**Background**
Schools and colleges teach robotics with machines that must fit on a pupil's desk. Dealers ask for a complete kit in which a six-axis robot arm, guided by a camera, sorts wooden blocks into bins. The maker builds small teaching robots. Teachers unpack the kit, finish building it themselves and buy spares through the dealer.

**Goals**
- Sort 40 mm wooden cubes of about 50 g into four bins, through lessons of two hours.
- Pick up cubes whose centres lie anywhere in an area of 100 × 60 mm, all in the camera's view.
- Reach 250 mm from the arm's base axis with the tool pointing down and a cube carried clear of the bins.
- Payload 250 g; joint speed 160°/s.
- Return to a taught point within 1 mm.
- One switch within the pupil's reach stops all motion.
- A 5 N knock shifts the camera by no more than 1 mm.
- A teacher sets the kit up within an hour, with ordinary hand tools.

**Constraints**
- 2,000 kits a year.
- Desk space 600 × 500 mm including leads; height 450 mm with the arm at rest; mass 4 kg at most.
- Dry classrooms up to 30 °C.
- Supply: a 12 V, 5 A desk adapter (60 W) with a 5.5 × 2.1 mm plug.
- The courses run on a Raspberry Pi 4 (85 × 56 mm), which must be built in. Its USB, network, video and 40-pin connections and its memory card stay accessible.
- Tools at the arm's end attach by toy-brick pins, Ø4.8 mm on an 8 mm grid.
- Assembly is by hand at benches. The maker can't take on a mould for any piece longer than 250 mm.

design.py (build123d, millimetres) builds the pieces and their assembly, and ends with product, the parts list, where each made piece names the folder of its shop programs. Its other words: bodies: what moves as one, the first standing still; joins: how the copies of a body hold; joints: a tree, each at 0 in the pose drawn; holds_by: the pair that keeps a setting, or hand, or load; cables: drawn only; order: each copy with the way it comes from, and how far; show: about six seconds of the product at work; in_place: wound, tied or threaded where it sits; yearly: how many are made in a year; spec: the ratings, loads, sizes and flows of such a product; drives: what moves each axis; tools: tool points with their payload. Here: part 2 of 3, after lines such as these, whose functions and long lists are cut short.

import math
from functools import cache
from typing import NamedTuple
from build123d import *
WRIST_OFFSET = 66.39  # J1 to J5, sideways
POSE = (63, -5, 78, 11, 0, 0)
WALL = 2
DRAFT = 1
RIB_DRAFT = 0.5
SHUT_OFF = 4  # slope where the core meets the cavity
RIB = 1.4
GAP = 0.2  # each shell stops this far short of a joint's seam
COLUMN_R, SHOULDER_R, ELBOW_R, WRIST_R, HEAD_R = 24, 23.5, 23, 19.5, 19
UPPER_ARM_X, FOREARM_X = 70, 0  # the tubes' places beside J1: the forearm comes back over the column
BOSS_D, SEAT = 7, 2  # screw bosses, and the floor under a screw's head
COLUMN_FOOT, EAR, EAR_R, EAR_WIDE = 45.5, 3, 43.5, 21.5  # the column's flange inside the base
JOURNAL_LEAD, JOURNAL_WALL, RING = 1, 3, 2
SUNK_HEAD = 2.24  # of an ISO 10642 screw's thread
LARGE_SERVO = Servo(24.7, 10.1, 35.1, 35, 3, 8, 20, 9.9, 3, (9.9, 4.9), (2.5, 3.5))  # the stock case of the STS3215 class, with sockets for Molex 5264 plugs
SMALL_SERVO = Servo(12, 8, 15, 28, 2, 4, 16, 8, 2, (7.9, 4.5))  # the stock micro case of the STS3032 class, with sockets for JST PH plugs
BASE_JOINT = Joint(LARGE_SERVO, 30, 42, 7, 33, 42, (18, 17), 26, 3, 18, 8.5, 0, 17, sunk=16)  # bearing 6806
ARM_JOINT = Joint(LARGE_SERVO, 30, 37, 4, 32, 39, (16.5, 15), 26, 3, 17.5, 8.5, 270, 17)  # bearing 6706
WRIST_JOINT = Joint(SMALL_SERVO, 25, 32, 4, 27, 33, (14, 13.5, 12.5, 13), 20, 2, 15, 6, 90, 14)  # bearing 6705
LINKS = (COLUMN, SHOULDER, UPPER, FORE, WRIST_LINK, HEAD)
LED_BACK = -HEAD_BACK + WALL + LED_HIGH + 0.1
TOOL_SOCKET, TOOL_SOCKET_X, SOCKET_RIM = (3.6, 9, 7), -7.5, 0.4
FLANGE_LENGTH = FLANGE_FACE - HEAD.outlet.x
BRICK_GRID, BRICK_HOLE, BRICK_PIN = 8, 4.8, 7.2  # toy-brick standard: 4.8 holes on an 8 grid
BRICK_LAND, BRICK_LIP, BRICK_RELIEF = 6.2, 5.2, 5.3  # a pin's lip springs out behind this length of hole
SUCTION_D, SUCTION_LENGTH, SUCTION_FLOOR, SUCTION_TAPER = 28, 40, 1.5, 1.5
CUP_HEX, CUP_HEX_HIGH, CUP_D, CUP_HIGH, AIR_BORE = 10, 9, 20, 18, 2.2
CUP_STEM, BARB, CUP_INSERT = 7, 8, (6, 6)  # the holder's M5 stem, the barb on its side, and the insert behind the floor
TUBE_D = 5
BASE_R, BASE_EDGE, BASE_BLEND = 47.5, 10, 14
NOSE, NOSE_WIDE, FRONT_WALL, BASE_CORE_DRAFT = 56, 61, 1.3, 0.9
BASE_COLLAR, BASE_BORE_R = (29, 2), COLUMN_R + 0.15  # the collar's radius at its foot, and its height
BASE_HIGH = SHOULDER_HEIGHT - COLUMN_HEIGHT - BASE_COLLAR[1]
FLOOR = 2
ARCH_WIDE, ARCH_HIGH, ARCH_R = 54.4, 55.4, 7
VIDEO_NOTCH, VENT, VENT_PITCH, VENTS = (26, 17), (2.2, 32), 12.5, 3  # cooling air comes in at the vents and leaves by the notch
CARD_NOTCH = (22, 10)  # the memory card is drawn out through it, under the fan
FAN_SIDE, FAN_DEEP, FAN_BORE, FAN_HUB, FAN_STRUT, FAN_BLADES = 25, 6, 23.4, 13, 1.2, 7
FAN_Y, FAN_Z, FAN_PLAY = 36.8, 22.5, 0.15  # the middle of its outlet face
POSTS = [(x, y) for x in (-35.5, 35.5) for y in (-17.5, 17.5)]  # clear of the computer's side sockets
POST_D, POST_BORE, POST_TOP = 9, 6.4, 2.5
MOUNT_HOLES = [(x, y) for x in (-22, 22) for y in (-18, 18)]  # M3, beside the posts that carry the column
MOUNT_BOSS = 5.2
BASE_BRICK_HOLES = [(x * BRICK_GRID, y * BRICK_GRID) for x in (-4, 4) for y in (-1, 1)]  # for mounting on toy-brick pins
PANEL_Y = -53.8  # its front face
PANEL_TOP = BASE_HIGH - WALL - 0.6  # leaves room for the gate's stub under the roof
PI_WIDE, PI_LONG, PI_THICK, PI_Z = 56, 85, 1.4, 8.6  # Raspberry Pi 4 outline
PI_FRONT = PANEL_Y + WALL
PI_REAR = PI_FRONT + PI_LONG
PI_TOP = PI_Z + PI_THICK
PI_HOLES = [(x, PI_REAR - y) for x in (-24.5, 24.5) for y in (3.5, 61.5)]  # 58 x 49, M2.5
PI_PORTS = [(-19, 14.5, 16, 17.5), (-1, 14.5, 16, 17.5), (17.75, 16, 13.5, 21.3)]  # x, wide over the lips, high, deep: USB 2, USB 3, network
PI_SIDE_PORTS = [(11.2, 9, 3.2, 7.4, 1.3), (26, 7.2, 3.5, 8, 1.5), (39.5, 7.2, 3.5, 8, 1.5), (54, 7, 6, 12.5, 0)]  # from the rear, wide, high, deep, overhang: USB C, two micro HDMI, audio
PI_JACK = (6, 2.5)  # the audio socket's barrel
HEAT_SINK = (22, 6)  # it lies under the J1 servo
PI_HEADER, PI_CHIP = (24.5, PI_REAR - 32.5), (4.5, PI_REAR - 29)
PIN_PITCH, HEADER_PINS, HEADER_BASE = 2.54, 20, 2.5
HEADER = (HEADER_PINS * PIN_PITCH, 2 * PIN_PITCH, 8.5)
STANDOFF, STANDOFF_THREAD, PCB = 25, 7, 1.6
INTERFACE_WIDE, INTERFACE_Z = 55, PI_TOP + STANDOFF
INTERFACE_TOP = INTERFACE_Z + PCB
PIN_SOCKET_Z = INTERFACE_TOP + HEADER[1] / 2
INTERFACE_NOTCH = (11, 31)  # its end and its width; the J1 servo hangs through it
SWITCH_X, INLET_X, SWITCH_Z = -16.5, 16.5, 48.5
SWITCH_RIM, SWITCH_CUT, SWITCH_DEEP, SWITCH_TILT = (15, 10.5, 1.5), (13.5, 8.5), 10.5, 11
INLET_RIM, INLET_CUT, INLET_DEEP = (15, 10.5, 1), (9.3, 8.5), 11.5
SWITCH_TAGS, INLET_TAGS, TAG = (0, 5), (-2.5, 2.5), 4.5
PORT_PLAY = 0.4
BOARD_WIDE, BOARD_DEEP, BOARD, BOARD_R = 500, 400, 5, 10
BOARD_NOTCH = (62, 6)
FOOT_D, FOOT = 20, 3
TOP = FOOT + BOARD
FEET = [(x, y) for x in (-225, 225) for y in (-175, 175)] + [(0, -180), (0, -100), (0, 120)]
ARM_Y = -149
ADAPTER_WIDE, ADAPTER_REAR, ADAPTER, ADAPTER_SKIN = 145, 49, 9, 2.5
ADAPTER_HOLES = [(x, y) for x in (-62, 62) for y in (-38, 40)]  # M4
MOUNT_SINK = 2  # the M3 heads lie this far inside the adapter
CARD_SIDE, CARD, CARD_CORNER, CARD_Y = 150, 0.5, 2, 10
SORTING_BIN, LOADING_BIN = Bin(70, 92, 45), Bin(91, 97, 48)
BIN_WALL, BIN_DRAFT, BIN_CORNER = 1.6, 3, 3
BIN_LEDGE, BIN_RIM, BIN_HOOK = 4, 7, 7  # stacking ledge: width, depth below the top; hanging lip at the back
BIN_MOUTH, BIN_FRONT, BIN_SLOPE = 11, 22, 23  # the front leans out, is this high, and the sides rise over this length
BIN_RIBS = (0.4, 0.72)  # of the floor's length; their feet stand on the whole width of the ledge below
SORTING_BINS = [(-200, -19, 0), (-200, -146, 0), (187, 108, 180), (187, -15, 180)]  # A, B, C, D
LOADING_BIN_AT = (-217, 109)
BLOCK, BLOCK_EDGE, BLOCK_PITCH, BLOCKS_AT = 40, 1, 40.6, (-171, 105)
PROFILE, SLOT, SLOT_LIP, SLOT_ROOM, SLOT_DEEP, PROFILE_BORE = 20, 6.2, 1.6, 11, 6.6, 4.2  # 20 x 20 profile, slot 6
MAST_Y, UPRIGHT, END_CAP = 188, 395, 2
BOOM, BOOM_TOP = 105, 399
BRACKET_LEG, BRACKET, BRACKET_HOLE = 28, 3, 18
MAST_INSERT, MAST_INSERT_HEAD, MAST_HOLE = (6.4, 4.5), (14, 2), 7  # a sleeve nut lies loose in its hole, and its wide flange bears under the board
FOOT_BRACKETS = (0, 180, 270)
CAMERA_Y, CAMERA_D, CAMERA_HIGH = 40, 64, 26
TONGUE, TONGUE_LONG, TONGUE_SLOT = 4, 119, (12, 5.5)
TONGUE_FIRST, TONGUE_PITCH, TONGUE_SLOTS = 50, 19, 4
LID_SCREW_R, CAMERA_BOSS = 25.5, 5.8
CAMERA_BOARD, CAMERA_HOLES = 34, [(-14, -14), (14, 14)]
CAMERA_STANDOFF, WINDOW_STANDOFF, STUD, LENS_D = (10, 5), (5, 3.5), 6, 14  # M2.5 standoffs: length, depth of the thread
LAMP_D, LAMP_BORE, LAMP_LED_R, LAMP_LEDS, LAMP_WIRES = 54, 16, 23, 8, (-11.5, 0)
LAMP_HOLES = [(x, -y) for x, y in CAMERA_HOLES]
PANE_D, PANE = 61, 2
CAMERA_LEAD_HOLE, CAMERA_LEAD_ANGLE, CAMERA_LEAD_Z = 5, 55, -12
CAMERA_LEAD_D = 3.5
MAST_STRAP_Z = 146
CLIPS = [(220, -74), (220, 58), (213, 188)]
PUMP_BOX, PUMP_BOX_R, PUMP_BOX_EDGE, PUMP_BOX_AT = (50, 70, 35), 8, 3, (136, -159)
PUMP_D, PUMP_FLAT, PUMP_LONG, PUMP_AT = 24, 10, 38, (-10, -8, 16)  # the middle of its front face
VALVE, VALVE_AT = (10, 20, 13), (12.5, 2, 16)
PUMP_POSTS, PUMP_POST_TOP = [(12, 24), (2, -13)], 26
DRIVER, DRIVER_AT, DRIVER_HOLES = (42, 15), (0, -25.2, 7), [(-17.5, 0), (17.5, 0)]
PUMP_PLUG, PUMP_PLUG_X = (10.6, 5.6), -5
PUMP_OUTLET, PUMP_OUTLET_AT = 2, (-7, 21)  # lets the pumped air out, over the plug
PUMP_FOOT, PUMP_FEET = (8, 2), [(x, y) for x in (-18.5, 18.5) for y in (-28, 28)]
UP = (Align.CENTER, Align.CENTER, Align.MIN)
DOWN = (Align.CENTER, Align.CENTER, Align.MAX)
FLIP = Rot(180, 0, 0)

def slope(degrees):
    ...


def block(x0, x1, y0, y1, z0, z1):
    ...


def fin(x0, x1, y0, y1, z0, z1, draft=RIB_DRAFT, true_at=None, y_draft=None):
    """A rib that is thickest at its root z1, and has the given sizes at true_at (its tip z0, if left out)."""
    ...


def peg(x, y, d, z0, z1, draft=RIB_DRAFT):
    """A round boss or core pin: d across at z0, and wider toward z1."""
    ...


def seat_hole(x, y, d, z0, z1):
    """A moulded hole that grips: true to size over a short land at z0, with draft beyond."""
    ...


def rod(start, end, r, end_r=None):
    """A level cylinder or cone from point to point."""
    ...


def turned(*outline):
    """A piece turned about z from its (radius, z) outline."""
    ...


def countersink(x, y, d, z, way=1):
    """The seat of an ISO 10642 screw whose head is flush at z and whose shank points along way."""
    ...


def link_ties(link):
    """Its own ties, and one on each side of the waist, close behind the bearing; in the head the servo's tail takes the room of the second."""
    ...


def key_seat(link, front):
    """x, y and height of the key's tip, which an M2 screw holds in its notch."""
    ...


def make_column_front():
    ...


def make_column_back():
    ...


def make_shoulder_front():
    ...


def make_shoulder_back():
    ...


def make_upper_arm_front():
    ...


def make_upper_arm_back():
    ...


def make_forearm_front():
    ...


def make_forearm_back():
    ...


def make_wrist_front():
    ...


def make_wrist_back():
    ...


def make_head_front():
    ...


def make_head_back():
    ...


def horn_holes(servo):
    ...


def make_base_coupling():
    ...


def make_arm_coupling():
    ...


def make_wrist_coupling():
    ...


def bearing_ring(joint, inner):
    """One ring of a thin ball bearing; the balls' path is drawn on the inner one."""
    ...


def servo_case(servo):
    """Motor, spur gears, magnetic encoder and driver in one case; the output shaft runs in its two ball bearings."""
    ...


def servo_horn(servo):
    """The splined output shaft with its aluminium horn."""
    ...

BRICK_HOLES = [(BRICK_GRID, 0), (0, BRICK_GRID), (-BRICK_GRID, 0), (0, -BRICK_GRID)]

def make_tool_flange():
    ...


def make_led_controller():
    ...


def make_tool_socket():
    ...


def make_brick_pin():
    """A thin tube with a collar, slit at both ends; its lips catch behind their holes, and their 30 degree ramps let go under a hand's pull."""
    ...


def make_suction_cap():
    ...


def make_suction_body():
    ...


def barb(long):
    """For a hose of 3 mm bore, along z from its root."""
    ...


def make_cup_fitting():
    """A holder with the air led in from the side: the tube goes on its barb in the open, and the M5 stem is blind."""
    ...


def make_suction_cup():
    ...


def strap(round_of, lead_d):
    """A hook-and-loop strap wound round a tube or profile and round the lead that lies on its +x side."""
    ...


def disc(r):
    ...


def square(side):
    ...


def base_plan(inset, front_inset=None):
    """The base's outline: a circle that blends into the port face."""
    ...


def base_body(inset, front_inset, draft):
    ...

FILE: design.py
def base_openings():
    """The arch for the port panel, the notches for the video plugs and the memory card, and the vents; all open downward."""
    with BuildPart() as arch:
        with BuildSketch(Plane.XZ.offset(NOSE - 4)) as outline:
            Trapezoid(ARCH_WIDE, ARCH_HIGH, 90 - RIB_DRAFT, align=(Align.CENTER, Align.MIN))
            fillet(outline.vertices().group_by(Axis.Y)[-1], ARCH_R)
        extrude(amount=10)
        add(fin(-NOSE, NOSE, -NOSE, 0, ARCH_HIGH + 1, -1, SHUT_OFF), mode=Mode.INTERSECT)
    wide, high = VIDEO_NOTCH
    notches = [fin(-BASE_R - 0.5, -BASE_R + 6, -wide / 2, wide / 2, high, 0, SHUT_OFF)]
    wide, high = CARD_NOTCH
    notches.append(fin(-wide / 2, wide / 2, BASE_R - 6, BASE_R + 0.5, high, 0, SHUT_OFF))
    wide, high = VENT
    vent = fin(-wide / 2, wide / 2, BASE_R - 4, BASE_R + 0.5, high, 0, SHUT_OFF)
    return [arch.part, *notches, *[Rot(0, 0, (k - VENTS // 2) * VENT_PITCH) * vent for k in range(VENTS)]]


def column_bore():
    return peg(0, 0, 2 * BASE_BORE_R, BASE_HIGH + BASE_COLLAR[1], BASE_HIGH - WALL - 1)


def make_base_housing():
    collar_r, collar = BASE_COLLAR
    bore, roof = BASE_BORE_R, BASE_HIGH - WALL
    with BuildPart() as housing:
        add(base_body(0, 0, DRAFT))
        add(turned((0, BASE_HIGH), (collar_r, BASE_HIGH), (bore + 1.8, BASE_HIGH + collar / 2), (bore + 0.8, BASE_HIGH + collar), (0, BASE_HIGH + collar)))
        add(base_body(WALL, FRONT_WALL, BASE_CORE_DRAFT), mode=Mode.SUBTRACT)
        add(column_bore(), mode=Mode.SUBTRACT)
        add([peg(x, y, 6, COLUMN_FOOT + EAR, roof) for x, y in POSTS])
        add([peg(x, y, 2.2, roof - 0.5, COLUMN_FOOT + EAR - 1) for x, y in POSTS], mode=Mode.SUBTRACT)
        add(fin(-15, 15, PI_FRONT + 0.1, PI_FRONT + 0.1 + RIB, roof - 2.5, roof + 0.5))  # backs the panel
        add(fin(-0.6, 0.6, FAN_Y + 2, BASE_R, FAN_Z + FAN_SIDE / 2 + GAP, BASE_HIGH) & base_body(WALL / 2, FRONT_WALL, DRAFT))  # holds the fan down
        add(base_openings(), mode=Mode.SUBTRACT)
    return housing.part


def fan_guides():
    """Two ledges and corners in which the fan stands; the housing closes behind and above it."""
    side, front, ledge = FAN_SIDE / 2 + FAN_PLAY, FAN_Y - FAN_PLAY, FAN_Z - FAN_SIDE / 2
    with BuildPart() as guide:
        add(fin(side, side + RIB, front - 1.2, front + 4, FAN_Z, FLOOR))
        add(fin(side - 3.5, side + RIB, front - 1.2, front, FAN_Z, FLOOR))
        add(fin(side - 3.4, side - 3.4 + RIB, front - 1, front + 4, ledge, FLOOR))
        mirror(about=Plane.YZ)
    return guide.part


def make_base_floor():
    with BuildPart() as floor:
        extrude(base_plan(0), amount=FLOOR)
        with BuildSketch(Plane.XY.offset(FLOOR)):  # the rim locates the housing
            Circle(BASE_R - WALL - GAP)
            Circle(BASE_R - WALL - GAP - RIB, mode=Mode.SUBTRACT)
            with Locations((0, -BASE_R)):
                Rectangle(2 * BASE_R, 32, mode=Mode.SUBTRACT)
            with Locations((0, BASE_R)):
                Rectangle(CARD_NOTCH[0], 16, mode=Mode.SUBTRACT)
        extrude(amount=2)
        add([peg(x, y, POST_D - 0.6, COLUMN_FOOT, FLOOR) for x, y in POSTS])
        add([peg(x, y, 6.5, PI_Z, FLOOR) for x, y in PI_HOLES] + [peg(x, y, 8, MOUNT_BOSS, FLOOR) for x, y in MOUNT_HOLES])
        add([peg(x, y, 7.4, BRICK_LAND, FLOOR) for x, y in BASE_BRICK_HOLES])
        add([seat_hole(x, y, BRICK_HOLE, 0, BRICK_LAND) for x, y in BASE_BRICK_HOLES], mode=Mode.SUBTRACT)
        add(fan_guides())
        for x, y in POSTS:
            add([peg(x, y, POST_BORE - 0.6, COLUMN_FOOT - POST_TOP, 0), peg(x, y, 3.3, COLUMN_FOOT, COLUMN_FOOT - POST_TOP - 1)], mode=Mode.SUBTRACT)
        for x, y in PI_HOLES:
            add([peg(x, y, 2.8, PI_Z, 0), countersink(x, y, 2.5, 0)], mode=Mode.SUBTRACT)
        for x, y in MOUNT_HOLES:
            add([peg(x, y, 3.3, 0, MOUNT_BOSS), seat_hole(x, y, 4, MOUNT_BOSS - 4, MOUNT_BOSS)], mode=Mode.SUBTRACT)
    return floor.part


def panel_windows():
    """Middle and size of each window in the port panel, with y as the height."""
    windows = [((x, PI_TOP + high / 2), (wide + PORT_PLAY, high + PORT_PLAY)) for x, wide, high, _ in PI_PORTS]
    windows.append(((0, PIN_SOCKET_Z), (HEADER[0] + PORT_PLAY, HEADER[1] + PORT_PLAY)))
    return windows + [((SWITCH_X, SWITCH_Z), SWITCH_CUT), ((INLET_X, SWITCH_Z), INLET_CUT)]


def make_port_panel():
    with BuildPart() as panel:
        with BuildSketch() as outline:
            with Locations((0, FLOOR)):
                Trapezoid(NOSE_WIDE - 2 * WALL - 2 * GAP, PANEL_TOP - FLOOR, 90 - DRAFT, align=(Align.CENTER, Align.MIN))
            fillet(outline.vertices().group_by(Axis.Y)[-1], BASE_EDGE - WALL)
            for middle, size in panel_windows():
                with Locations(middle):
                    Rectangle(*size, mode=Mode.SUBTRACT)
        extrude(amount=-WALL)
    return panel.part


def make_computer():
    with BuildPart() as computer:
        with BuildSketch(Plane.XY.offset(PI_Z)):
            with Locations((0, PI_FRONT + PI_LONG / 2)):
                RectangleRounded(PI_WIDE, PI_LONG, 3)
            with Locations(*PI_HOLES):
                Circle(1.35, mode=Mode.SUBTRACT)
        extrude(amount=PI_THICK)
        add([block(x - wide / 2, x + wide / 2, PANEL_Y, PANEL_Y + deep, PI_TOP, PI_TOP + high) for x, wide, high, deep in PI_PORTS])
        for x, _, _, _ in PI_PORTS[:2]:  # two USB A mouths, each with its tongue
            for z in (PI_TOP + 1.2, PI_TOP + 9.7):
                add(block(x - 6.25, x + 6.25, PANEL_Y, PANEL_Y + 9, z, z + 5.1) - block(x - 5.5, x + 5.5, PANEL_Y + 1, PANEL_Y + 9, z + 2.6, z + 4.4), mode=Mode.SUBTRACT)
        x = PI_PORTS[2][0]  # RJ45
        add([block(x - 5.9, x + 5.9, PANEL_Y, PANEL_Y + 14, PI_TOP + 4.5, PI_TOP + 11.5), block(x - 3, x + 3, PANEL_Y, PANEL_Y + 14, PI_TOP + 1.5, PI_TOP + 5)], mode=Mode.SUBTRACT)
        with Locations((*PI_HEADER, PI_TOP)):
            Box(HEADER[1], HEADER[0], HEADER_BASE, align=UP)
            Box(PIN_PITCH + 0.6, HEADER[0] - 2, HEADER[2], align=UP)
        with Locations((*PI_CHIP, PI_TOP)):
            Box(15, 15, 2.4, align=UP)
        with Locations((PI_CHIP[0], PI_CHIP[1] - 16, PI_TOP)):  # memory
            Box(15, 10, 1, align=UP)
        for y, wide, high, deep, overhang in PI_SIDE_PORTS:
            with Locations((deep / 2 - overhang - PI_WIDE / 2, PI_REAR - y, PI_TOP)):
                Box(deep, wide, high, align=UP)
        jack = Vector(-PI_WIDE / 2, PI_REAR - PI_SIDE_PORTS[-1][0], PI_TOP + PI_JACK[0] / 2)
        add(rod(jack, jack - (PI_JACK[1], 0), PI_JACK[0] / 2 - 0.05))
        add(block(-5.5, 5.5, PI_REAR - 12.5, PI_REAR + 2.5, PI_Z - 1.4, PI_Z))  # memory card
    return computer.part


def make_heat_sink():
    side, high = HEAT_SINK
    with BuildPart() as sink:
        Box(side, side, 1.5, align=UP)
        with GridLocations(3, 1, 8, 1):
            Box(1, side, high, align=UP)
    return sink.part


def make_fan_frame():
    """The air leaves between the struts, toward -z."""
    with BuildPart() as frame:
        with BuildSketch():
            RectangleRounded(FAN_SIDE, FAN_SIDE, 2)
            Circle(FAN_BORE / 2, mode=Mode.SUBTRACT)
            with GridLocations(20, 20, 2, 2):
                Circle(1.4, mode=Mode.SUBTRACT)
        extrude(amount=FAN_DEEP)
        with BuildSketch():
            Circle(FAN_HUB / 2)
            with PolarLocations((FAN_HUB + FAN_BORE) / 4, 3, 90):
                Rectangle((FAN_BORE - FAN_HUB) / 2 + 0.8, 1.5)
        extrude(amount=FAN_STRUT)
        Cylinder(1.5, FAN_DEEP - 2, align=UP)
    return frame.part


def make_fan_rotor():
    low, high = FAN_STRUT + 0.4, FAN_DEEP - 0.4
    with BuildPart() as rotor:
        add(peg(0, 0, FAN_HUB, low, high, 0))
        with Locations((0, 0, (low + high) / 2)):
            with PolarLocations((FAN_HUB + FAN_BORE) / 4 - 0.8, FAN_BLADES):
                Box((FAN_BORE - FAN_HUB) / 2, 5, 0.5, rotation=(35, 0, 0))
        add(peg(0, 0, 3.04, low, FAN_DEEP - 1.98, 0), mode=Mode.SUBTRACT)
    return rotor.part


def make_riser_header():
    with BuildPart() as riser:
        Box(HEADER[1], HEADER[0], STANDOFF - HEADER_BASE, align=UP)
        Box(PIN_PITCH + 0.6, HEADER[0] - 2, HEADER[2] - HEADER_BASE + 0.5, align=UP, mode=Mode.SUBTRACT)
    return riser.part


def make_pin_socket():
    long, high, deep = HEADER
    with BuildPart() as socket:
        Box(long, high, deep, align=DOWN)
        with GridLocations(PIN_PITCH, PIN_PITCH, HEADER_PINS, 2):
            Box(1, 1, 6, align=DOWN, mode=Mode.SUBTRACT)
    return socket.part


def snap_in_body(rim, cut, deep, tags):
    """A panel part: rim, body, snap wedges, and solder tags at the back."""
    with BuildPart() as body:
        with BuildSketch():
            RectangleRounded(rim[0], rim[1], 1)
        extrude(amount=rim[2])
        Box(cut[0] - 0.3, cut[1] - 0.3, deep, align=DOWN)
        with BuildSketch(Plane.XZ):
            end = cut[0] / 2 - 0.2
            Polygon((end, -WALL + 0.1), (end + 0.6, -WALL - 0.1), (end, -7), align=None)
            mirror(about=Plane.YZ)
        extrude(amount=2, both=True)
        with Locations(*[(x, 0, -deep) for x in tags]):
            Box(0.8, 2.8, TAG, align=DOWN)
    return body.part


def make_power_inlet():
    with BuildPart() as inlet:
        add(snap_in_body(INLET_RIM, INLET_CUT, INLET_DEEP, INLET_TAGS))
        with Locations((0, 0, INLET_RIM[2])):  # takes a 5.5 x 2.1 plug
            Cylinder(3.2, 9.5, align=DOWN, mode=Mode.SUBTRACT)
        add(peg(0, 0, 2, 0, -9, 0))
    return inlet.part


def make_switch_housing():
    rim, (cut_long, cut_wide) = SWITCH_RIM[2], SWITCH_CUT
    with BuildPart() as housing:
        add(snap_in_body(SWITCH_RIM, SWITCH_CUT, SWITCH_DEEP, SWITCH_TAGS))
        add(block(1.15 - cut_long / 2, cut_long / 2 - 1.15, 0.85 - cut_wide / 2, cut_wide / 2 - 0.85, -4, rim), mode=Mode.SUBTRACT)
        add(rod((0, 0.4 - cut_wide / 2, rim / 2), (0, cut_wide / 2 - 0.4, rim / 2), 0.65), mode=Mode.SUBTRACT)
    return housing.part


def make_switch_rocker():
    r, half = SWITCH_CUT[0] / 2 - 1.3, SWITCH_CUT[1] / 2
    tip = 1 + r * slope(SWITCH_TILT)
    with BuildPart() as rocker:
        with BuildSketch(Plane.XZ):
            Circle(r)
            Polygon((0, 1), (-r, tip), (-r, -2), (r, -2), (r, tip), align=None, mode=Mode.INTERSECT)
        extrude(amount=half - 1, both=True)
        add(rod((0, 0.45 - half), (0, half - 0.45), 0.6))
    return rocker.part


def make_interface_board():
    with BuildPart() as board:
        with BuildSketch():
            with Locations((0, PI_FRONT + PI_LONG / 2)):
                RectangleRounded(INTERFACE_WIDE, PI_LONG, 3)
            with Locations((INTERFACE_NOTCH[0] - INTERFACE_WIDE / 2, 0)):
                RectangleRounded(INTERFACE_WIDE, INTERFACE_NOTCH[1], 2, mode=Mode.SUBTRACT)
            with Locations(*PI_HOLES):
                Circle(1.35, mode=Mode.SUBTRACT)
        extrude(amount=PCB)
    return board.part


# ================================================================ board, adapter, card, bins and blocks
ADAPTER_SCREWS = [(x, ARM_Y + y) for x, y in ADAPTER_HOLES]
FOOT_FRAMES = [Pos(0, MAST_Y, TOP) * Rot(0, 0, angle) * Pos(PROFILE / 2, 0) for angle in FOOT_BRACKETS]
MAST_SCREWS = [tuple((frame * Pos(BRACKET_HOLE, 0)).position)[:2] for frame in FOOT_FRAMES]


def make_board():
    with BuildPart() as board:
        with BuildSketch():
            RectangleRounded(BOARD_WIDE, BOARD_DEEP, BOARD_R)
            with Locations((0, -BOARD_DEEP / 2)):
                RectangleRounded(BOARD_NOTCH[0], 2 * BOARD_NOTCH[1], 3, mode=Mode.SUBTRACT)
        extrude(amount=BOARD)
        add([peg(x, y, 4.5, 0, BOARD, 0) + countersink(x, y, 4, 0) for x, y in ADAPTER_SCREWS], mode=Mode.SUBTRACT)
        add([peg(x, y, MAST_HOLE, 0, BOARD, 0) for x, y in MAST_SCREWS], mode=Mode.SUBTRACT)
    return board.part


def make_adapter():
    deep, under = NOSE + ADAPTER_REAR, ADAPTER - ADAPTER_SKIN
    left, rear = ADAPTER_WIDE / 2 - 1, ADAPTER_REAR - 1
    with BuildPart() as adapter:
        with BuildSketch():
            with Locations((0, ADAPTER_REAR - deep / 2)):
                RectangleRounded(ADAPTER_WIDE, deep, 6)
        extrude(amount=ADAPTER, taper=DRAFT)
        fillet(adapter.faces().sort_by(Axis.Z)[-1].edges(), 1.5)
        with BuildSketch():  # cored out and ribbed from below
            with Locations((0, ADAPTER_REAR - deep / 2)):
                RectangleRounded(ADAPTER_WIDE - 2 * ADAPTER_SKIN, deep - 2 * ADAPTER_SKIN, 3.5)
        extrude(amount=under, taper=DRAFT, mode=Mode.SUBTRACT)
        add([fin(x - RIB / 2, x + RIB / 2, 1 - NOSE, rear, 0, under) for x in sorted({0, *(x for x, _ in MOUNT_HOLES + ADAPTER_HOLES)})])
        add([fin(-left, left, y - RIB / 2, y + RIB / 2, 0, under) for y in sorted({0, *(y for _, y in MOUNT_HOLES + ADAPTER_HOLES)})])
        add([peg(x, y, 9.5, 0, under) for x, y in MOUNT_HOLES + ADAPTER_HOLES])
        for x, y in MOUNT_HOLES:
            add([peg(x, y, 3.4, ADAPTER, 0), peg(x, y, 6.72, MOUNT_SINK, 0), countersink(x, y, 3, MOUNT_SINK)], mode=Mode.SUBTRACT)
        for x, y in ADAPTER_HOLES:
            add([peg(x, y, 4.3, 0, ADAPTER), seat_hole(x, y, 5, ADAPTER - 6, ADAPTER)], mode=Mode.SUBTRACT)
    return adapter.part


def make_marker_card():
    with BuildPart() as card:
        with BuildSketch():
            RectangleRounded(CARD_SIDE, CARD_SIDE, CARD_CORNER)
        extrude(amount=CARD)
    return card.part


def bin_section(size, z, inset, ledge=0.0):
    """The bin's outline at height z; its back lies at x = 0 and its front leans toward +x."""
    out = z * slope(BIN_DRAFT) - inset
    front = size.long + out + BIN_MOUTH * min(z / BIN_FRONT, 1)
    with BuildSketch(Plane.XY.offset(z)) as section:
        with Locations(((front - out) / 2, 0)):
            RectangleRounded(front + out, size.wide + 2 * (out + ledge), BIN_CORNER - inset)
    return section.sketch


def bin_body(size, inset):
    """Tub and stacking ledge, inset inside the skin."""
    top, ledge_z = size.high + inset, size.high - BIN_RIM + inset
    with BuildPart() as body:
        loft([bin_section(size, z, inset) for z in (inset, BIN_FRONT, top)], ruled=True)
        loft([bin_section(size, z, inset, BIN_LEDGE) for z in (ledge_z, top)], ruled=True)
    return body.part


def bin_mouth(size):
    """What is cut away over the low front."""
    front = size.long + BIN_MOUTH
    with BuildPart() as mouth:
        with BuildSketch(Plane.XZ):
            Polygon((front - 1, BIN_FRONT), (front + 2, BIN_FRONT), (front + 5, size.high + 2), (front - 1 - BIN_SLOPE, size.high + 2), (front - 1 - BIN_SLOPE, size.high), align=None)
        extrude(amount=size.wide, both=True)
        half = size.wide / 2 + BIN_LEDGE + 3
        add(fin(0, 2 * front, -half, half, BIN_FRONT - 1, size.high + 3, SHUT_OFF), mode=Mode.INTERSECT)
    return mouth.part


def open_bin(size):
    half, ledge_z = size.wide / 2, size.high - BIN_RIM
    with BuildPart() as tub:
        add(bin_body(size, 0))
        rim = half + BIN_LEDGE + size.high * slope(BIN_DRAFT) - 0.5
        add(block(-BIN_HOOK - 2, 0, -rim, rim, size.high - BIN_WALL, size.high))
        add([bin_rib(share * size.long, half + BIN_LEDGE, rim - 0.5, ledge_z + 0.5) for share in BIN_RIBS])
        add([bin_body(size, BIN_WALL), bin_mouth(size)], mode=Mode.SUBTRACT)
    return tub.part


def bin_rib(x, foot, head, high):
    return Solid.make_loft([Wire.make_rect(thick, 2 * half, Plane((x, 0, z))) for thick, half, z in ((0.9, foot, 0), (1.6, head, high))], ruled=True)


def make_sorting_bin():
    return open_bin(SORTING_BIN)


def make_loading_bin():
    return open_bin(LOADING_BIN)


def make_block():
    with BuildPart() as cube:
        Box(BLOCK, BLOCK, BLOCK, align=UP)
        fillet(cube.edges().filter_by(Axis.X), BLOCK_EDGE)
    return cube.part


def rubber_foot(d, high):
    return turned((0, 0), (d / 2, 0), (0.42 * d, -high), (0, -high))


def make_cable_clip():
    with BuildPart() as clip:
        Box(20, 14, 1.5, align=UP)
        with BuildSketch(Plane.XZ):
            Polygon((-5, 1), (-3.5, 1), (-3.5, 6), (4, 6), (4, 4.5), (5.5, 4.5), (5.5, 7.5), (-5, 7.5), align=None)
        extrude(amount=3.5, both=True)
    return clip.part


# ================================================================ mast and camera
def profile_outline():
    """The 20 x 20 section: a chamfered corner and a T-slot on each side."""
    half, lip, floor = PROFILE / 2, PROFILE / 2 - SLOT_LIP, PROFILE / 2 - SLOT_DEEP
    side = [(half, half - 0.8), (half, SLOT / 2), (lip, SLOT / 2), (lip, SLOT_ROOM / 2), (floor + 2.9, SLOT_ROOM / 2), (floor, SLOT_ROOM / 2 - 2.9)]
    side = [(x, -y) for x, y in side] + side[::-1]
    return [point for x, y in ((1, 0), (0, 1), (-1, 0), (0, -1)) for point in [(u * x - v * y, u * y + v * x) for u, v in side]]


def profile(length):
    with BuildPart() as bar:
        with BuildSketch():
            Polygon(*profile_outline(), align=None)
            Circle(PROFILE_BORE / 2, mode=Mode.SUBTRACT)
        extrude(amount=length)
    return bar.part


def make_upright():
    return profile(UPRIGHT)


def make_boom():
    return profile(BOOM)


def make_end_cap():
    with BuildPart() as cap:
        with BuildSketch():
            RectangleRounded(PROFILE, PROFILE, 1.5)
        extrude(amount=END_CAP)
        Cylinder(PROFILE_BORE / 2 + 0.03, 6, align=DOWN)
    return cap.part


def make_corner_bracket():
    with BuildPart() as bracket:
        with BuildSketch(Plane.XZ):
            Polygon((0, 0), (BRACKET_LEG, 0), (BRACKET_LEG, BRACKET + 1), (BRACKET + 1, BRACKET_LEG), (0, BRACKET_LEG), align=None)
        extrude(amount=PROFILE / 2, both=True)
        add(block(BRACKET, BRACKET_LEG, 2 - PROFILE / 2, PROFILE / 2 - 2, BRACKET, BRACKET_LEG), mode=Mode.SUBTRACT)
        add([peg(BRACKET_HOLE, 0, 5.5, 0, BRACKET, 0), rod((0, 0, BRACKET_HOLE), (BRACKET, 0, BRACKET_HOLE), 2.75)], mode=Mode.SUBTRACT)
    return bracket.part


def make_slot_nut():
    with BuildPart() as nut:
        with BuildSketch(Plane.YZ):
            Polygon((-5, 0), (-5, -2.1), (-4, -3.1), (4, -3.1), (5, -2.1), (5, 0), align=None)
        extrude(amount=2.9, both=True)
        Box(5.8, 5.8, 1.3, align=UP)
        Cylinder(2.5, 10, mode=Mode.SUBTRACT)
    return nut.part


LID_SCREWS = [(-LID_SCREW_R, 0), (LID_SCREW_R, 0)]
TONGUE_SLOTS_AT = [TONGUE_FIRST + k * TONGUE_PITCH for k in range(TONGUE_SLOTS)]
CAMERA_BOARD_Z = -CAMERA_BOSS - PCB
LAMP_Z = CAMERA_BOARD_Z - CAMERA_STANDOFF[0]
CAMERA_LEAD_WAY = (Rot(0, 0, CAMERA_LEAD_ANGLE) * Pos(1, 0)).position


def camera_lid_outline():
    with BuildSketch() as outline:
        Circle(CAMERA_D / 2)
        Rectangle(PROFILE, TONGUE_LONG, align=(Align.CENTER, Align.MIN))
        fillet([corner for corner in outline.vertices() if corner.Y > 1], 4)
        with Locations(*[(0, y) for y in TONGUE_SLOTS_AT]):
            SlotOverall(*TONGUE_SLOT, rotation=90, mode=Mode.SUBTRACT)
    return outline.sketch


def make_camera_lid():
    with BuildPart() as lid:
        extrude(camera_lid_outline(), amount=TONGUE)
        add([peg(x, y, 3.4, 0, TONGUE, 0) + countersink(x, y, 3, TONGUE, -1) for x, y in LID_SCREWS], mode=Mode.SUBTRACT)
    return lid.part


def camera_casting():
    top, rim = CAMERA_D / 2 - CAMERA_HIGH * slope(DRAFT), CAMERA_D / 2
    seat, inner = PANE + 0.3 - CAMERA_HIGH, PANE_D / 2 - 1.2
    with BuildPart() as case:
        add(turned((0, 0), (top - 0.5, 0), (top, -0.5), (rim, -CAMERA_HIGH), (PANE_D / 2 + 0.25, -CAMERA_HIGH), (PANE_D / 2 + 0.15, seat), (inner + 0.4, seat),
                   (inner - 0.4, -WALL - 1), (inner - 1.4, -WALL), (0, -WALL)))
        add([peg(x, y, 6, -CAMERA_BOSS, -WALL, 3) for x, y in CAMERA_HOLES] + [peg(x, y, 6, -CAMERA_BOSS - 1, -WALL, 3) for x, y in LID_SCREWS])
        add([Rot(0, 0, angle) * fin(LID_SCREW_R, inner + 1, -2.4, 2.4, -CAMERA_BOSS - 1, -WALL, 3) for angle in (0, 180)])
    return case.part


def make_camera_case():
    level = Vector(0, 0, CAMERA_LEAD_Z)
    with BuildPart() as case:
        add(camera_casting())
        add([peg(x, y, 2.5, -CAMERA_BOSS, 0, 0) for x, y in CAMERA_HOLES] + [peg(x, y, 3, -CAMERA_BOSS - 1, 0, 0) for x, y in LID_SCREWS], mode=Mode.SUBTRACT)
        add(rod(level + CAMERA_LEAD_WAY * (CAMERA_D / 2 - 6), level + CAMERA_LEAD_WAY * (CAMERA_D / 2 + 1), CAMERA_LEAD_HOLE / 2), mode=Mode.SUBTRACT)
    return case.part


def make_lead_bush():
    """Moulded onto the camera's lead; it grips it and guards it from the edge of the hole."""
    bore, neck, head = CAMERA_LEAD_D / 2, CAMERA_LEAD_HOLE / 2, CAMERA_LEAD_HOLE / 2 + 0.7
    return turned((bore, 4), (bore + 0.5, 4), (head, 1), (head, 0), (neck, 0), (neck, -2.8), (neck + 0.4, -2.8), (neck - 0.2, -4.5), (bore, -4.5))


def make_camera_module():
    with BuildPart() as module:
        with BuildSketch():
            RectangleRounded(CAMERA_BOARD, CAMERA_BOARD, 2)
            with Locations(*CAMERA_HOLES):
                Circle(1.35, mode=Mode.SUBTRACT)
        extrude(amount=PCB)
        Box(16, 16, 4, align=DOWN)
        add(turned((0, -4), (LENS_D / 2, -4), (LENS_D / 2, -18), (5, -18), (3, -17), (0, -17.4)))  # M12 lens, 2.8 mm
        add(block(-4, 6, 11, 16, -4, 0))  # USB socket
    return module.part


def make_lamp_board():
    with BuildPart() as board:
        with BuildSketch():
            Circle(LAMP_D / 2)
            Circle(LAMP_BORE / 2, mode=Mode.SUBTRACT)
            with Locations(*LAMP_HOLES):
                Circle(1.35, mode=Mode.SUBTRACT)
        extrude(amount=PCB)
    return board.part


def make_lamp_window():
    with BuildPart() as window:
        with BuildSketch():
            Circle(PANE_D / 2)
            Circle(LENS_D / 2 + 0.5, mode=Mode.SUBTRACT)
            with Locations(*CAMERA_HOLES):
                Circle(1.5, mode=Mode.SUBTRACT)
        extrude(amount=PANE)
    return window.part


# ================================================================ pump box; its origin lies under its middle
def pump_box_body(inset):
    wide, long, high = PUMP_BOX
    with BuildPart() as body:
        with BuildSketch(Plane.XY.offset(FLOOR)):
            RectangleRounded(wide - 2 * inset, long - 2 * inset, PUMP_BOX_R - inset)
        extrude(amount=high - FLOOR - inset, taper=DRAFT)
        fillet(body.faces().sort_by(Axis.Z)[-1].edges(), PUMP_BOX_EDGE - inset)
    return body.part


PUMP_CRADLES = [PUMP_AT[1] + 6, PUMP_AT[1] + PUMP_LONG - 8]
PUMP_PLUG_Z = DRIVER_AT[2] + PCB + PUMP_PLUG[1] / 2 - 0.3


def pump_box_windows():
    """For the lead's plug and the air outlet in the front, and for the tube in the right side."""
    wide, long, _ = PUMP_BOX
    (x, z), inside = PUMP_OUTLET_AT, WALL + 0.5 - long / 2
    left, right, low = PUMP_PLUG_X - PUMP_PLUG[0] / 2, PUMP_PLUG_X + PUMP_PLUG[0] / 2, PUMP_PLUG_Z - PUMP_PLUG[1] / 2
    front = block(left, right, -long, inside, low, low + PUMP_PLUG[1]) + rod((x, -long, z), (x, inside, z), PUMP_OUTLET / 2) + block(left, right, -long, -long / 2 - 3, low, z + PUMP_OUTLET)
    return front, rod((wide / 2 - WALL - 0.5, *VALVE_AT[1:]), (2 * wide, *VALVE_AT[1:]), TUBE_D / 2 + 0.5)


def make_pump_box():
    roof = PUMP_BOX[2] - WALL
    (pump_x, _, pump_z), (valve_x, valve_y, valve_z) = PUMP_AT, VALVE_AT
    with BuildPart() as box:
        add(pump_box_body(0))
        add(pump_box_body(WALL), mode=Mode.SUBTRACT)
        add([fin(pump_x - 6, pump_x + 6, y - 0.6, y + 0.6, pump_z + PUMP_FLAT, roof) for y in PUMP_CRADLES])  # hold pump and valve down
        add(fin(valve_x - 0.6, valve_x + 0.6, valve_y - 8, valve_y + 8, valve_z + VALVE[2] / 2, roof))
        add([peg(x, y, 4.8, PUMP_POST_TOP, roof) for x, y in PUMP_POSTS])
        add([peg(x, y, 1.7, roof - 0.4, PUMP_POST_TOP - 1) for x, y in PUMP_POSTS], mode=Mode.SUBTRACT)
        add(pump_box_windows(), mode=Mode.SUBTRACT)
    return box.part


DRIVER_SCREWS = [(DRIVER_AT[0] + x, DRIVER_AT[1] + y) for x, y in DRIVER_HOLES]


def make_pump_lid():
    wide, long, _ = PUMP_BOX
    (pump_x, pump_y, pump_z), (valve_x, valve_y, valve_z) = PUMP_AT, VALVE_AT
    valve_wide, valve_long, valve_high = VALVE
    with BuildPart() as lid:
        with BuildSketch():
            RectangleRounded(wide, long, PUMP_BOX_R)
        extrude(amount=FLOOR)
        with BuildSketch(Plane.XY.offset(FLOOR)):
            RectangleRounded(wide - 2 * (WALL + GAP), long - 2 * (WALL + GAP), PUMP_BOX_R - WALL - GAP)
            RectangleRounded(wide - 2 * (WALL + GAP + 1.2), long - 2 * (WALL + GAP + 1.2), PUMP_BOX_R - WALL - GAP - 1.2, mode=Mode.SUBTRACT)
        extrude(amount=1.5)
        add([fin(pump_x - 11, pump_x + 11, y - RIB / 2, y + RIB / 2, pump_z - 7, FLOOR) for y in PUMP_CRADLES])  # cradles and end stops
        add([fin(pump_x - 4, pump_x + 4, y, y + 1.2, pump_z - 8, FLOOR) for y in (pump_y - 1.4, pump_y + PUMP_LONG + GAP)])
        add(rod(PUMP_AT, (pump_x, pump_y + PUMP_LONG, pump_z), PUMP_D / 2), mode=Mode.SUBTRACT)
        half_wide, half_long, ledge = valve_wide / 2 + 0.05, valve_long / 2 + 0.05, valve_z - valve_high / 2
        add(fin(valve_x - half_wide - 1.2, valve_x + half_wide + 1.2, valve_y - half_long - 1.2, valve_y + half_long + 1.2, ledge + 2.5, FLOOR))
        add(block(valve_x - half_wide, valve_x + half_wide, valve_y - half_long, valve_y + half_long, ledge, valve_z), mode=Mode.SUBTRACT)
        add(fin(valve_x - half_wide + 0.9, valve_x + half_wide - 0.9, valve_y - half_long + 0.9, valve_y + half_long - 0.9, FLOOR, valve_z), mode=Mode.SUBTRACT)
        add([peg(x, y, 7, PUMP_POST_TOP, FLOOR) for x, y in PUMP_POSTS] + [peg(x, y, 4.8, DRIVER_AT[2], FLOOR) for x, y in DRIVER_SCREWS])
        for x, y in PUMP_POSTS:
            add([peg(x, y, 4.6, PUMP_POST_TOP - 3.5, 0), peg(x, y, 2.5, PUMP_POST_TOP, PUMP_POST_TOP - 4.5)], mode=Mode.SUBTRACT)
        add([peg(x, y, 1.7, 1.2, DRIVER_AT[2] + 1) for x, y in DRIVER_SCREWS], mode=Mode.SUBTRACT)
    return lid.part


def make_vacuum_pump():
    with BuildPart() as pump:
        add(turned((0, 0), (PUMP_D / 2, 0), (PUMP_D / 2, 15), (PUMP_D / 2 - 0.5, 15.5), (PUMP_D / 2, 16), (PUMP_D / 2, PUMP_LONG), (0, PUMP_LONG)))
        add(block(-PUMP_D, PUMP_D, PUMP_FLAT, PUMP_D, 0, PUMP_LONG), mode=Mode.SUBTRACT)
        for x in (-4, 4):  # suction and exhaust nozzles
            add(peg(x, 2, 3.2, -5, 0, 0))
            add(peg(x, 2, 2, -5, 3, 0), mode=Mode.SUBTRACT)
    return pump.part


def make_vent_valve():
    wide, long, _ = VALVE
    with BuildPart() as valve:
        Box(*VALVE)
        add([Rot(0, 90, 0) * barb(wide / 2 + 4.5), rod((0, 0), (0, -long / 2 - 5), 1.6)])
        add([rod((-1, 0), (wide / 2 + 4.5, 0), 1), rod((0, 1.5), (0, -long / 2 - 5), 0.95)], mode=Mode.SUBTRACT)
    return valve.part


def make_pump_driver():
    with BuildPart() as board:
        with BuildSketch():
            RectangleRounded(*DRIVER, 5)
            with Locations(*DRIVER_HOLES):
                Circle(1.2, mode=Mode.SUBTRACT)
        extrude(amount=PCB)
    return board.part


# ================================================================ standard parts
def hexagon(across, z0, z1):
    with BuildPart() as prism:
        with BuildSketch(Plane.XY.offset(z0)):
            RegularPolygon(across / 2, 6, major_radius=False)
        extrude(amount=z1 - z0)
    return prism.part


def shank(d, length, point=None):
    point = point or d / 8
    return [(0, -length), (d / 2 - min(point, 0.4 * d), -length), (d / 2, point - length)]


def socket_screw(outline, key, floor, top):
    with BuildPart() as screw:
        add(turned(*outline))
        add(hexagon(key, floor, top), mode=Mode.SUBTRACT)
    return screw.part


def cap_screw(d, length, head, key):
    return socket_screw([*shank(d, length), (d / 2, 0), (head / 2, 0), (head / 2, 0.9 * d), (head / 2 - 0.15, d), (0, d)], key, 0.45 * d, d)


def button_screw(d, length):
    return socket_screw([*shank(d, length), (d / 2, 0), (0.95 * d, 0), (0.95 * d, 0.08 * d), (0.75 * d, 0.36 * d), (0.38 * d, 0.55 * d), (0, 0.55 * d)], 0.6 * d, 0.2 * d, d)


def sunk_screw(d, length):
    return socket_screw([*shank(d, length), (d / 2, (1 - SUNK_HEAD) * d / 2), (SUNK_HEAD * d / 2, 0), (0, 0)], 0.6 * d, -0.44 * d, 0)


def pan_screw(d, length, head, high, point=None):
    with BuildPart() as screw:
        add(turned(*shank(d, length, point), (d / 2, 0), (head / 2, 0), (head / 2, 0.5 * high), (0.32 * head, high), (0, high)))
        with Locations((0, 0, high)):
            Box(d, d / 4, 0.55 * high, align=DOWN, mode=Mode.SUBTRACT)
            Box(d / 4, d, 0.55 * high, align=DOWN, mode=Mode.SUBTRACT)
    return screw.part


def sleeve(outside, bore, length):
    return turned((bore / 2, 0), (outside / 2, 0), (outside / 2, -length), (bore / 2, -length))


def make_board_standoff():
    with BuildPart() as standoff:
        add(hexagon(5, 0, STANDOFF))
        add([peg(0, 0, 2.5, 0, STANDOFF_THREAD, 0), peg(0, 0, 2.5, STANDOFF, STANDOFF - STANDOFF_THREAD, 0)], mode=Mode.SUBTRACT)
    return standoff.part

def stud_standoff(long, deep):
    with BuildPart() as standoff:
        add(hexagon(5, 0, long))
        Cylinder(1.25, STUD, align=DOWN)
        add(peg(0, 0, 2.5, long, long - deep, 0), mode=Mode.SUBTRACT)
    return standoff.part


def make_mast_insert():
    (d, long), (across, head) = MAST_INSERT, MAST_INSERT_HEAD
    with BuildPart() as nut:
        add(hexagon(across, -head, 0))
        Cylinder(d / 2, long, align=UP)
        Cylinder(2.5, 2 * long, mode=Mode.SUBTRACT)
    return nut.part


# ================================================================ places
SENSE = (1, -1, 1, -1, 1, 1)  # J2 to J4 count forward, whichever way their couplings point
ARM_AT = Pos(0, ARM_Y, TOP + ADAPTER)
LINK_AT, TURNING_AT = [ARM_AT * Rot(90, 0, 0)], []
for link, following, sense, angle in zip(LINKS, (*LINKS[1:], None), SENSE, POSE):
    TURNING_AT.append(LINK_AT[-1] * link.outlet.seat() * Rot(0, 0, sense * angle))
    if following:
        LINK_AT.append(LINK_AT[-1] * link.outlet.frame * Rot(sense * angle + link.outlet.turn, 0, 0) * following.inlet.frame.inverse())
COLUMN_AT, SHOULDER_AT, UPPER_AT, FORE_AT, WRIST_AT, HEAD_AT = LINK_AT
BEARING_AT = [at * link.outlet.seat() for at, link in zip(LINK_AT, LINKS)]
SERVO_AT = [at * Pos(0, 0, link.outlet.joint.face_at) for at, link in zip(BEARING_AT, LINKS)]
HORN_AT = [at * Pos(0, 0, link.outlet.joint.face_at) for at, link in zip(TURNING_AT, LINKS)]
HORN_SCREWS = [at * Pos(x, y, link.outlet.joint.horn_at + RING) for at, link in zip(TURNING_AT, LINKS) for x, y in horn_holes(link.outlet.joint.servo)]
# Each screw with its link and the half that takes its head
SHELL_SCREWS = [(k, front, LINK_AT[k] * Pos(x, y) * Rot(180 * (not front), 0, 0) * Pos(0, 0, floor + SEAT)) for k in range(1, 6) for front in (True, False) for x, y, floor in [key_seat(LINKS[k], front)]]
TIE_SCREWS = [(k, tie.front, at * Pos(tie.x, tie.y) * Rot(180 * (not tie.front), 0, 0) * Pos(0, 0, tie.meet + SEAT)) for k, (at, link) in enumerate(zip(LINK_AT, LINKS)) for tie in link_ties(link)]
LED_AT = HEAD_AT * Pos(LED_BACK, 0) * Rot(0, -90, 0)
TOOL_SOCKET_AT = HEAD_AT * FLIP * Pos(TOOL_SOCKET_X, 0, HEAD_R + SOCKET_RIM)
TOOL_AT = TURNING_AT[5] * Pos(0, 0, FLANGE_LENGTH) * Rot(0, 0, 90)
STRAPS = [(UPPER_AT, UPPER_ARM_X, 48, 60, SHOULDER_R), (FORE_AT, FOREARM_X, 58, 118, 21.3), (WRIST_AT, WRIST_OFFSET, 33, 105, HEAD_R)]  # link, x, y, way of the tube, radius
STRAP_AT = [at * Pos(x, y) * Rot(-90, 0, 0) * Rot(0, 0, -way) for at, x, y, way, _ in STRAPS]
PANEL_AT = ARM_AT * Pos(0, PANEL_Y) * Rot(90, 0, 0)
SWITCH_AT, INLET_AT = PANEL_AT * Pos(SWITCH_X, SWITCH_Z), PANEL_AT * Pos(INLET_X, SWITCH_Z)
FAN_AT = ARM_AT * Pos(0, FAN_Y, FAN_Z) * Rot(-90, 0, 0)
MAST_AT = Pos(0, MAST_Y, TOP)
BOOM_AT = Pos(0, MAST_Y - PROFILE / 2, BOOM_TOP - PROFILE / 2) * Rot(90, 0, 0)
BRACKET_AT = FOOT_FRAMES + [Pos(0, MAST_Y - PROFILE / 2, BOOM_TOP - PROFILE) * Rot(0, 0, -90) * FLIP]
CAMERA_AT = Pos(0, CAMERA_Y, BOOM_TOP)
LEAD_BUSH_AT = CAMERA_AT * Rot(0, 0, CAMERA_LEAD_ANGLE) * Pos(CAMERA_D / 2 - 0.2, 0, CAMERA_LEAD_Z) * Rot(0, 90, 0)
# Faces of the profiles at which a screw meets a slot nut: z points out of the face, x along the slot
SLOT_FACES = [at * Pos(0, 0, BRACKET_HOLE) * Rot(0, 90, 0) for at in BRACKET_AT] + [BRACKET_AT[3] * Pos(BRACKET_HOLE, 0), CAMERA_AT * Pos(0, TONGUE_FIRST) * Rot(0, 0, 90)]
PUMP_BOX_ON = Pos(*PUMP_BOX_AT, TOP + PUMP_FOOT[1])
BLOCKS = [Pos(BLOCKS_AT[0] + x * BLOCK_PITCH / 2, BLOCKS_AT[1] + y * BLOCK_PITCH / 2, TOP + BIN_WALL) for y in (1, -1) for x in (-1, 1)]

if __name__ == "__main__":
    large_case, large_horn = servo_case(LARGE_SERVO), servo_horn(LARGE_SERVO)
    small_case, small_horn = servo_case(SMALL_SERVO), servo_horn(SMALL_SERVO)
    arm_outer, arm_inner = bearing_ring(ARM_JOINT, False), bearing_ring(ARM_JOINT, True)
    wrist_outer, wrist_inner = bearing_ring(WRIST_JOINT, False), bearing_ring(WRIST_JOINT, True)
    arm_coupling, wrist_coupling, pin = make_arm_coupling(), make_wrist_coupling(), make_brick_pin()
    sorting_bin, cube, foot, pump_foot, clip = make_sorting_bin(), make_block(), rubber_foot(FOOT_D, FOOT), rubber_foot(*PUMP_FOOT), make_cable_clip()
    bracket, slot_nut, mast_insert = make_corner_bracket(), make_slot_nut(), make_mast_insert()
    board_standoff, camera_standoff, window_standoff = make_board_standoff(), stud_standoff(*CAMERA_STANDOFF), stud_standoff(*WINDOW_STANDOFF)
    insert_m3, insert_m4 = sleeve(4, 3, 4), sleeve(5, 4, 6)
    cap_m2x5, button_m3x5 = cap_screw(2, 5, 3.8, 1.5), button_screw(3, 5)
    sunk_m25x16, sunk_m3x10, sunk_m3x12, sunk_m4x14 = sunk_screw(2.5, 16), sunk_screw(3, 10), sunk_screw(3, 12), sunk_screw(4, 14)
    pan_m25x5, pan_m25x6, button_m5x8, button_m5x10 = pan_screw(2.5, 5, 5, 2.1), pan_screw(2.5, 6, 5, 2.1), button_screw(5, 8), button_screw(5, 10)
    tapping_short, tapping_long, tapping_post = pan_screw(2.2, 6.5, 4.2, 1.83, 1.76), pan_screw(2.2, 9.5, 4.2, 1.83, 1.76), pan_screw(2.9, 13, 5.5, 2.41, 2.32)
    assembly = Compound(children=[
        Pos(0, 0, FOOT) * make_board(),  # Board-1
        *[Pos(x, y, FOOT) * foot for x, y in FEET],  # Rubber foot
        Pos(0, ARM_Y, TOP) * make_adapter(),  # Adapter-1
        *[ARM_AT * Pos(x, y) * insert_m4 for x, y in ADAPTER_HOLES],  # Adapter insert
        *[Pos(x, y, FOOT) * FLIP * sunk_m4x14 for x, y in ADAPTER_SCREWS],  # Adapter screw
        *[ARM_AT * Pos(x, y, MOUNT_SINK - ADAPTER) * FLIP * sunk_m3x12 for x, y in MOUNT_HOLES],  # Arm screw
        ARM_AT * make_base_floor(),  # Base floor-1
        *[ARM_AT * Pos(x, y, MOUNT_BOSS) * insert_m3 for x, y in MOUNT_HOLES],  # Base insert
        ARM_AT * make_base_housing(),  # Base housing-1
        *[ARM_AT * Pos(x, y, COLUMN_FOOT - POST_TOP) * FLIP * tapping_post for x, y in POSTS],  # Base screw
        ARM_AT * make_computer(),  # Computer-1
        ARM_AT * Pos(*PI_CHIP, PI_TOP + 2.4) * make_heat_sink(),  # Heat sink-1
        FAN_AT * make_fan_frame(),  # Fan frame-1
        FAN_AT * make_fan_rotor(),  # Fan rotor-1
        *[ARM_AT * Pos(x, y, PI_TOP) * board_standoff for x, y in PI_HOLES],  # Board standoff
        *[ARM_AT * Pos(x, y) * FLIP * sunk_m25x16 for x, y in PI_HOLES],  # Computer screw
        ARM_AT * Pos(0, 0, INTERFACE_Z) * make_interface_board(),  # Interface board-1
        *[ARM_AT * Pos(x, y, INTERFACE_TOP) * pan_m25x6 for x, y in PI_HOLES],  # Interface screw
        ARM_AT * Pos(*PI_HEADER, PI_TOP + HEADER_BASE) * make_riser_header(),  # Riser header-1
        PANEL_AT * Pos(0, PIN_SOCKET_Z) * make_pin_socket(),  # Pin socket-1
        INLET_AT * make_power_inlet(),  # Power inlet-1
        PANEL_AT * make_port_panel(),  # Port panel-1
        SWITCH_AT * make_switch_housing(),  # Power switch housing-1
        SWITCH_AT * Pos(0, 0, SWITCH_RIM[2] / 2) * Rot(0, -SWITCH_TILT, 0) * make_switch_rocker(),  # Power switch rocker-1
        COLUMN_AT * make_column_front(),  # Column front-1
        COLUMN_AT * make_column_back(),  # Column back-1
        SHOULDER_AT * make_shoulder_front(),  # Shoulder front-1
        SHOULDER_AT * make_shoulder_back(),  # Shoulder back-1
        UPPER_AT * make_upper_arm_front(),  # Upper arm front-1
        UPPER_AT * make_upper_arm_back(),  # Upper arm back-1
        FORE_AT * make_forearm_front(),  # Forearm front-1
        FORE_AT * make_forearm_back(),  # Forearm back-1
        WRIST_AT * make_wrist_front(),  # Wrist front-1
        WRIST_AT * make_wrist_back(),  # Wrist back-1
        HEAD_AT * make_head_front(),  # Head front-1
        HEAD_AT * make_head_back(),  # Head back-1
        *[at * large_case for at in SERVO_AT[:3]],  # Large servo
        *[at * large_horn for at in HORN_AT[:3]],  # Large servo horn
        *[at * small_case for at in SERVO_AT[3:]],  # Small servo
        *[at * small_horn for at in HORN_AT[3:]],  # Small servo horn
        TURNING_AT[0] * make_base_coupling(),  # Base coupling-1
        *[at * arm_coupling for at in TURNING_AT[1:3]],  # Arm coupling
        *[at * wrist_coupling for at in TURNING_AT[3:5]],  # Wrist coupling
        TURNING_AT[5] * make_tool_flange(),  # Tool flange-1
        BEARING_AT[0] * bearing_ring(BASE_JOINT, False),  # Base bearing outer ring-1
        TURNING_AT[0] * bearing_ring(BASE_JOINT, True),  # Base bearing inner ring-1
        *[at * arm_outer for at in BEARING_AT[1:3]],  # Arm bearing outer ring
        *[at * arm_inner for at in TURNING_AT[1:3]],  # Arm bearing inner ring
        *[at * wrist_outer for at in BEARING_AT[3:]],  # Wrist bearing outer ring
        *[at * wrist_inner for at in TURNING_AT[3:]],  # Wrist bearing inner ring
        *[at * button_m3x5 for at in HORN_SCREWS[:12]],  # Large horn screw
        *[at * cap_m2x5 for at in HORN_SCREWS[12:]],  # Small horn screw
        *[at * cap_m2x5 for _, _, at in SHELL_SCREWS],  # Shell screw
        *[at * tapping_long for _, _, at in TIE_SCREWS],  # Tie screw
        LED_AT * make_led_controller(),  # LED controller-1
        TOOL_SOCKET_AT * make_tool_socket(),  # Tool socket-1
        *[TOOL_AT * Pos(x, y) * pin for x, y in BRICK_HOLES],  # Brick pin
        TOOL_AT * make_suction_cap(),  # Suction head cap-1
        TOOL_AT * make_suction_body(),  # Suction head body-1
        TOOL_AT * Pos(0, 0, SUCTION_LENGTH - SUCTION_FLOOR) * sleeve(CUP_INSERT[0], 5, CUP_INSERT[1]),  # Suction cup nut-1
        TOOL_AT * Pos(0, 0, SUCTION_LENGTH) * make_cup_fitting(),  # Suction cup fitting-1
        TOOL_AT * Pos(0, 0, SUCTION_LENGTH + CUP_HEX_HIGH) * make_suction_cup(),  # Suction cup-1
        STRAP_AT[0] * strap(disc(STRAPS[0][4]), TUBE_D),  # Upper arm strap-1
        STRAP_AT[1] * strap(disc(STRAPS[1][4]), TUBE_D),  # Forearm strap-1
        STRAP_AT[2] * strap(disc(STRAPS[2][4]), TUBE_D),  # Wrist strap-1
        MAST_AT * make_upright(),  # Upright-1
        MAST_AT * Pos(0, 0, UPRIGHT) * make_end_cap(),  # End cap-1
        BOOM_AT * make_boom(),  # Boom-1
        *[at * bracket for at in BRACKET_AT],  # Corner bracket
        *[at * Pos(0, 0, -SLOT_LIP) * slot_nut for at in SLOT_FACES],  # Slot nut
        *[at * Pos(0, 0, BRACKET) * button_m5x8 for at in SLOT_FACES[:5]],  # Bracket screw
        SLOT_FACES[5] * Pos(0, 0, TONGUE) * button_m5x10,  # Camera screw-1
        *[Pos(x, y, FOOT) * mast_insert for x, y in MAST_SCREWS],  # Mast insert
        *[Pos(x, y, TOP + BRACKET) * button_m5x10 for x, y in MAST_SCREWS],  # Mast screw
        Pos(0, MAST_Y, MAST_STRAP_Z) * Rot(0, 0, 90) * strap(square(PROFILE), CAMERA_LEAD_D),  # Mast strap-1
        CAMERA_AT * make_camera_lid(),  # Camera lid-1
        CAMERA_AT * make_camera_case(),  # Camera case-1
        *[CAMERA_AT * Pos(x, y, TONGUE) * sunk_m3x10 for x, y in LID_SCREWS],  # Camera lid screw
        LEAD_BUSH_AT * make_lead_bush(),  # Strain relief grommet-1
        CAMERA_AT * Pos(0, 0, CAMERA_BOARD_Z) * make_camera_module(),  # Camera module-1
        *[CAMERA_AT * Pos(x, y, CAMERA_BOARD_Z) * FLIP * camera_standoff for x, y in CAMERA_HOLES],  # Camera standoff
        CAMERA_AT * Pos(0, 0, LAMP_Z) * FLIP * make_lamp_board(),  # Lamp board-1
        *[CAMERA_AT * Pos(x, y, LAMP_Z - PCB) * FLIP * window_standoff for x, y in CAMERA_HOLES],  # Window standoff
        CAMERA_AT * Pos(0, 0, -CAMERA_HIGH) * make_lamp_window(),  # Lamp window-1
        *[CAMERA_AT * Pos(x, y, -CAMERA_HIGH) * FLIP * pan_m25x5 for x, y in CAMERA_HOLES],  # Window screw
        *[Pos(x, y, TOP) * clip for x, y in CLIPS],  # Cable clip
        PUMP_BOX_ON * make_pump_lid(),  # Pump box floor-1
        *[PUMP_BOX_ON * Pos(x, y) * pump_foot for x, y in PUMP_FEET],  # Pump box foot
        PUMP_BOX_ON * make_pump_box(),  # Pump box-1
        *[PUMP_BOX_ON * Pos(x, y, PUMP_POST_TOP - 3.5) * FLIP * tapping_long for x, y in PUMP_POSTS],  # Pump box screw
        PUMP_BOX_ON * Pos(PUMP_AT) * Rot(-90, 0, 0) * Rot(0, 0, 180) * make_vacuum_pump(),  # Vacuum pump-1
        PUMP_BOX_ON * Pos(VALVE_AT) * make_vent_valve(),  # Vent valve-1
        PUMP_BOX_ON * Pos(DRIVER_AT) * make_pump_driver(),  # Pump driver board-1
        *[PUMP_BOX_ON * Pos(x, y, DRIVER_AT[2] + PCB) * tapping_short for x, y in DRIVER_SCREWS],  # Driver screw
        Pos(0, CARD_Y, TOP) * make_marker_card(),  # Marker card-1
        *[Pos(x, y, TOP) * Rot(0, 0, turn) * sorting_bin for x, y, turn in SORTING_BINS],  # Sorting bin
        Pos(*LOADING_BIN_AT, TOP) * make_loading_bin(),  # Loading bin-1
        *[at * cube for at in BLOCKS[:2]],  # Yellow block
        *[at * cube for at in BLOCKS[2:]],  # Blue block
    ])


# ================================================================ product
BODIES = ("frame", "shoulder", "upper arm", "forearm", "wrist", "head", "tool")
AXES = ("J1 base", "J2 shoulder", "J3 elbow", "J4 wrist pitch", "J5 wrist turn", "J6 flange")
SHELLS = ("Column", "Shoulder", "Upper arm", "Forearm", "Wrist", "Head")
SERVOS = [f"{size} servo%s-{k}" for size in ("Large", "Small") for k in (1, 2, 3)]
BEARINGS = [f"{size} bearing %s ring-{k}" for size, count in (("Base", 1), ("Arm", 2), ("Wrist", 3)) for k in range(1, count + 1)]
COUPLINGS = ("Base coupling-1", "Arm coupling-1", "Arm coupling-2", "Wrist coupling-1", "Wrist coupling-2", "Tool flange-1")
LARGE_UNIT = "bus servo 45.2 x 24.7 x 35, 12 V 2.9 N m, 2.7 A at stall, metal spur gears 1:345, ball bearings, absolute magnetic encoder 4096"
SMALL_UNIT = "bus servo 23 x 12 x 28, 12 V 0.6 N m, 0.6 A at stall, coreless, metal spur gears 1:320, absolute magnetic encoder 4096"
SWITCH_UNIT = "rocker switch 15 x 10.5, 1-pole, 6 A at 12 V"
FAN_UNIT = "axial fan 25 x 25 x 6, 5 V 0.4 W, 3 m3/h"
CUP_UNIT = "silicone vacuum suction cup 20 mm with one fold, on a holder with an M5 stem and a side barb for 3 mm hose, 11 N"


def copies(name, count, first=1):
    return [f"{name}-{k}" for k in range(first, first + count)]


def spot(at, x=0.0, y=0.0, z=0.0):
    return [round(v, 3) for v in (at * Pos(x, y, z)).position]


def way(at, x=0.0, y=0.0, z=1.0):
    return [round(v, 6) for v in (at * Pos(x, y, z)).position - at.position]


def made(folder, material, finish, **more):
    return {"folder": folder, "material": material, "finish": finish, **more}
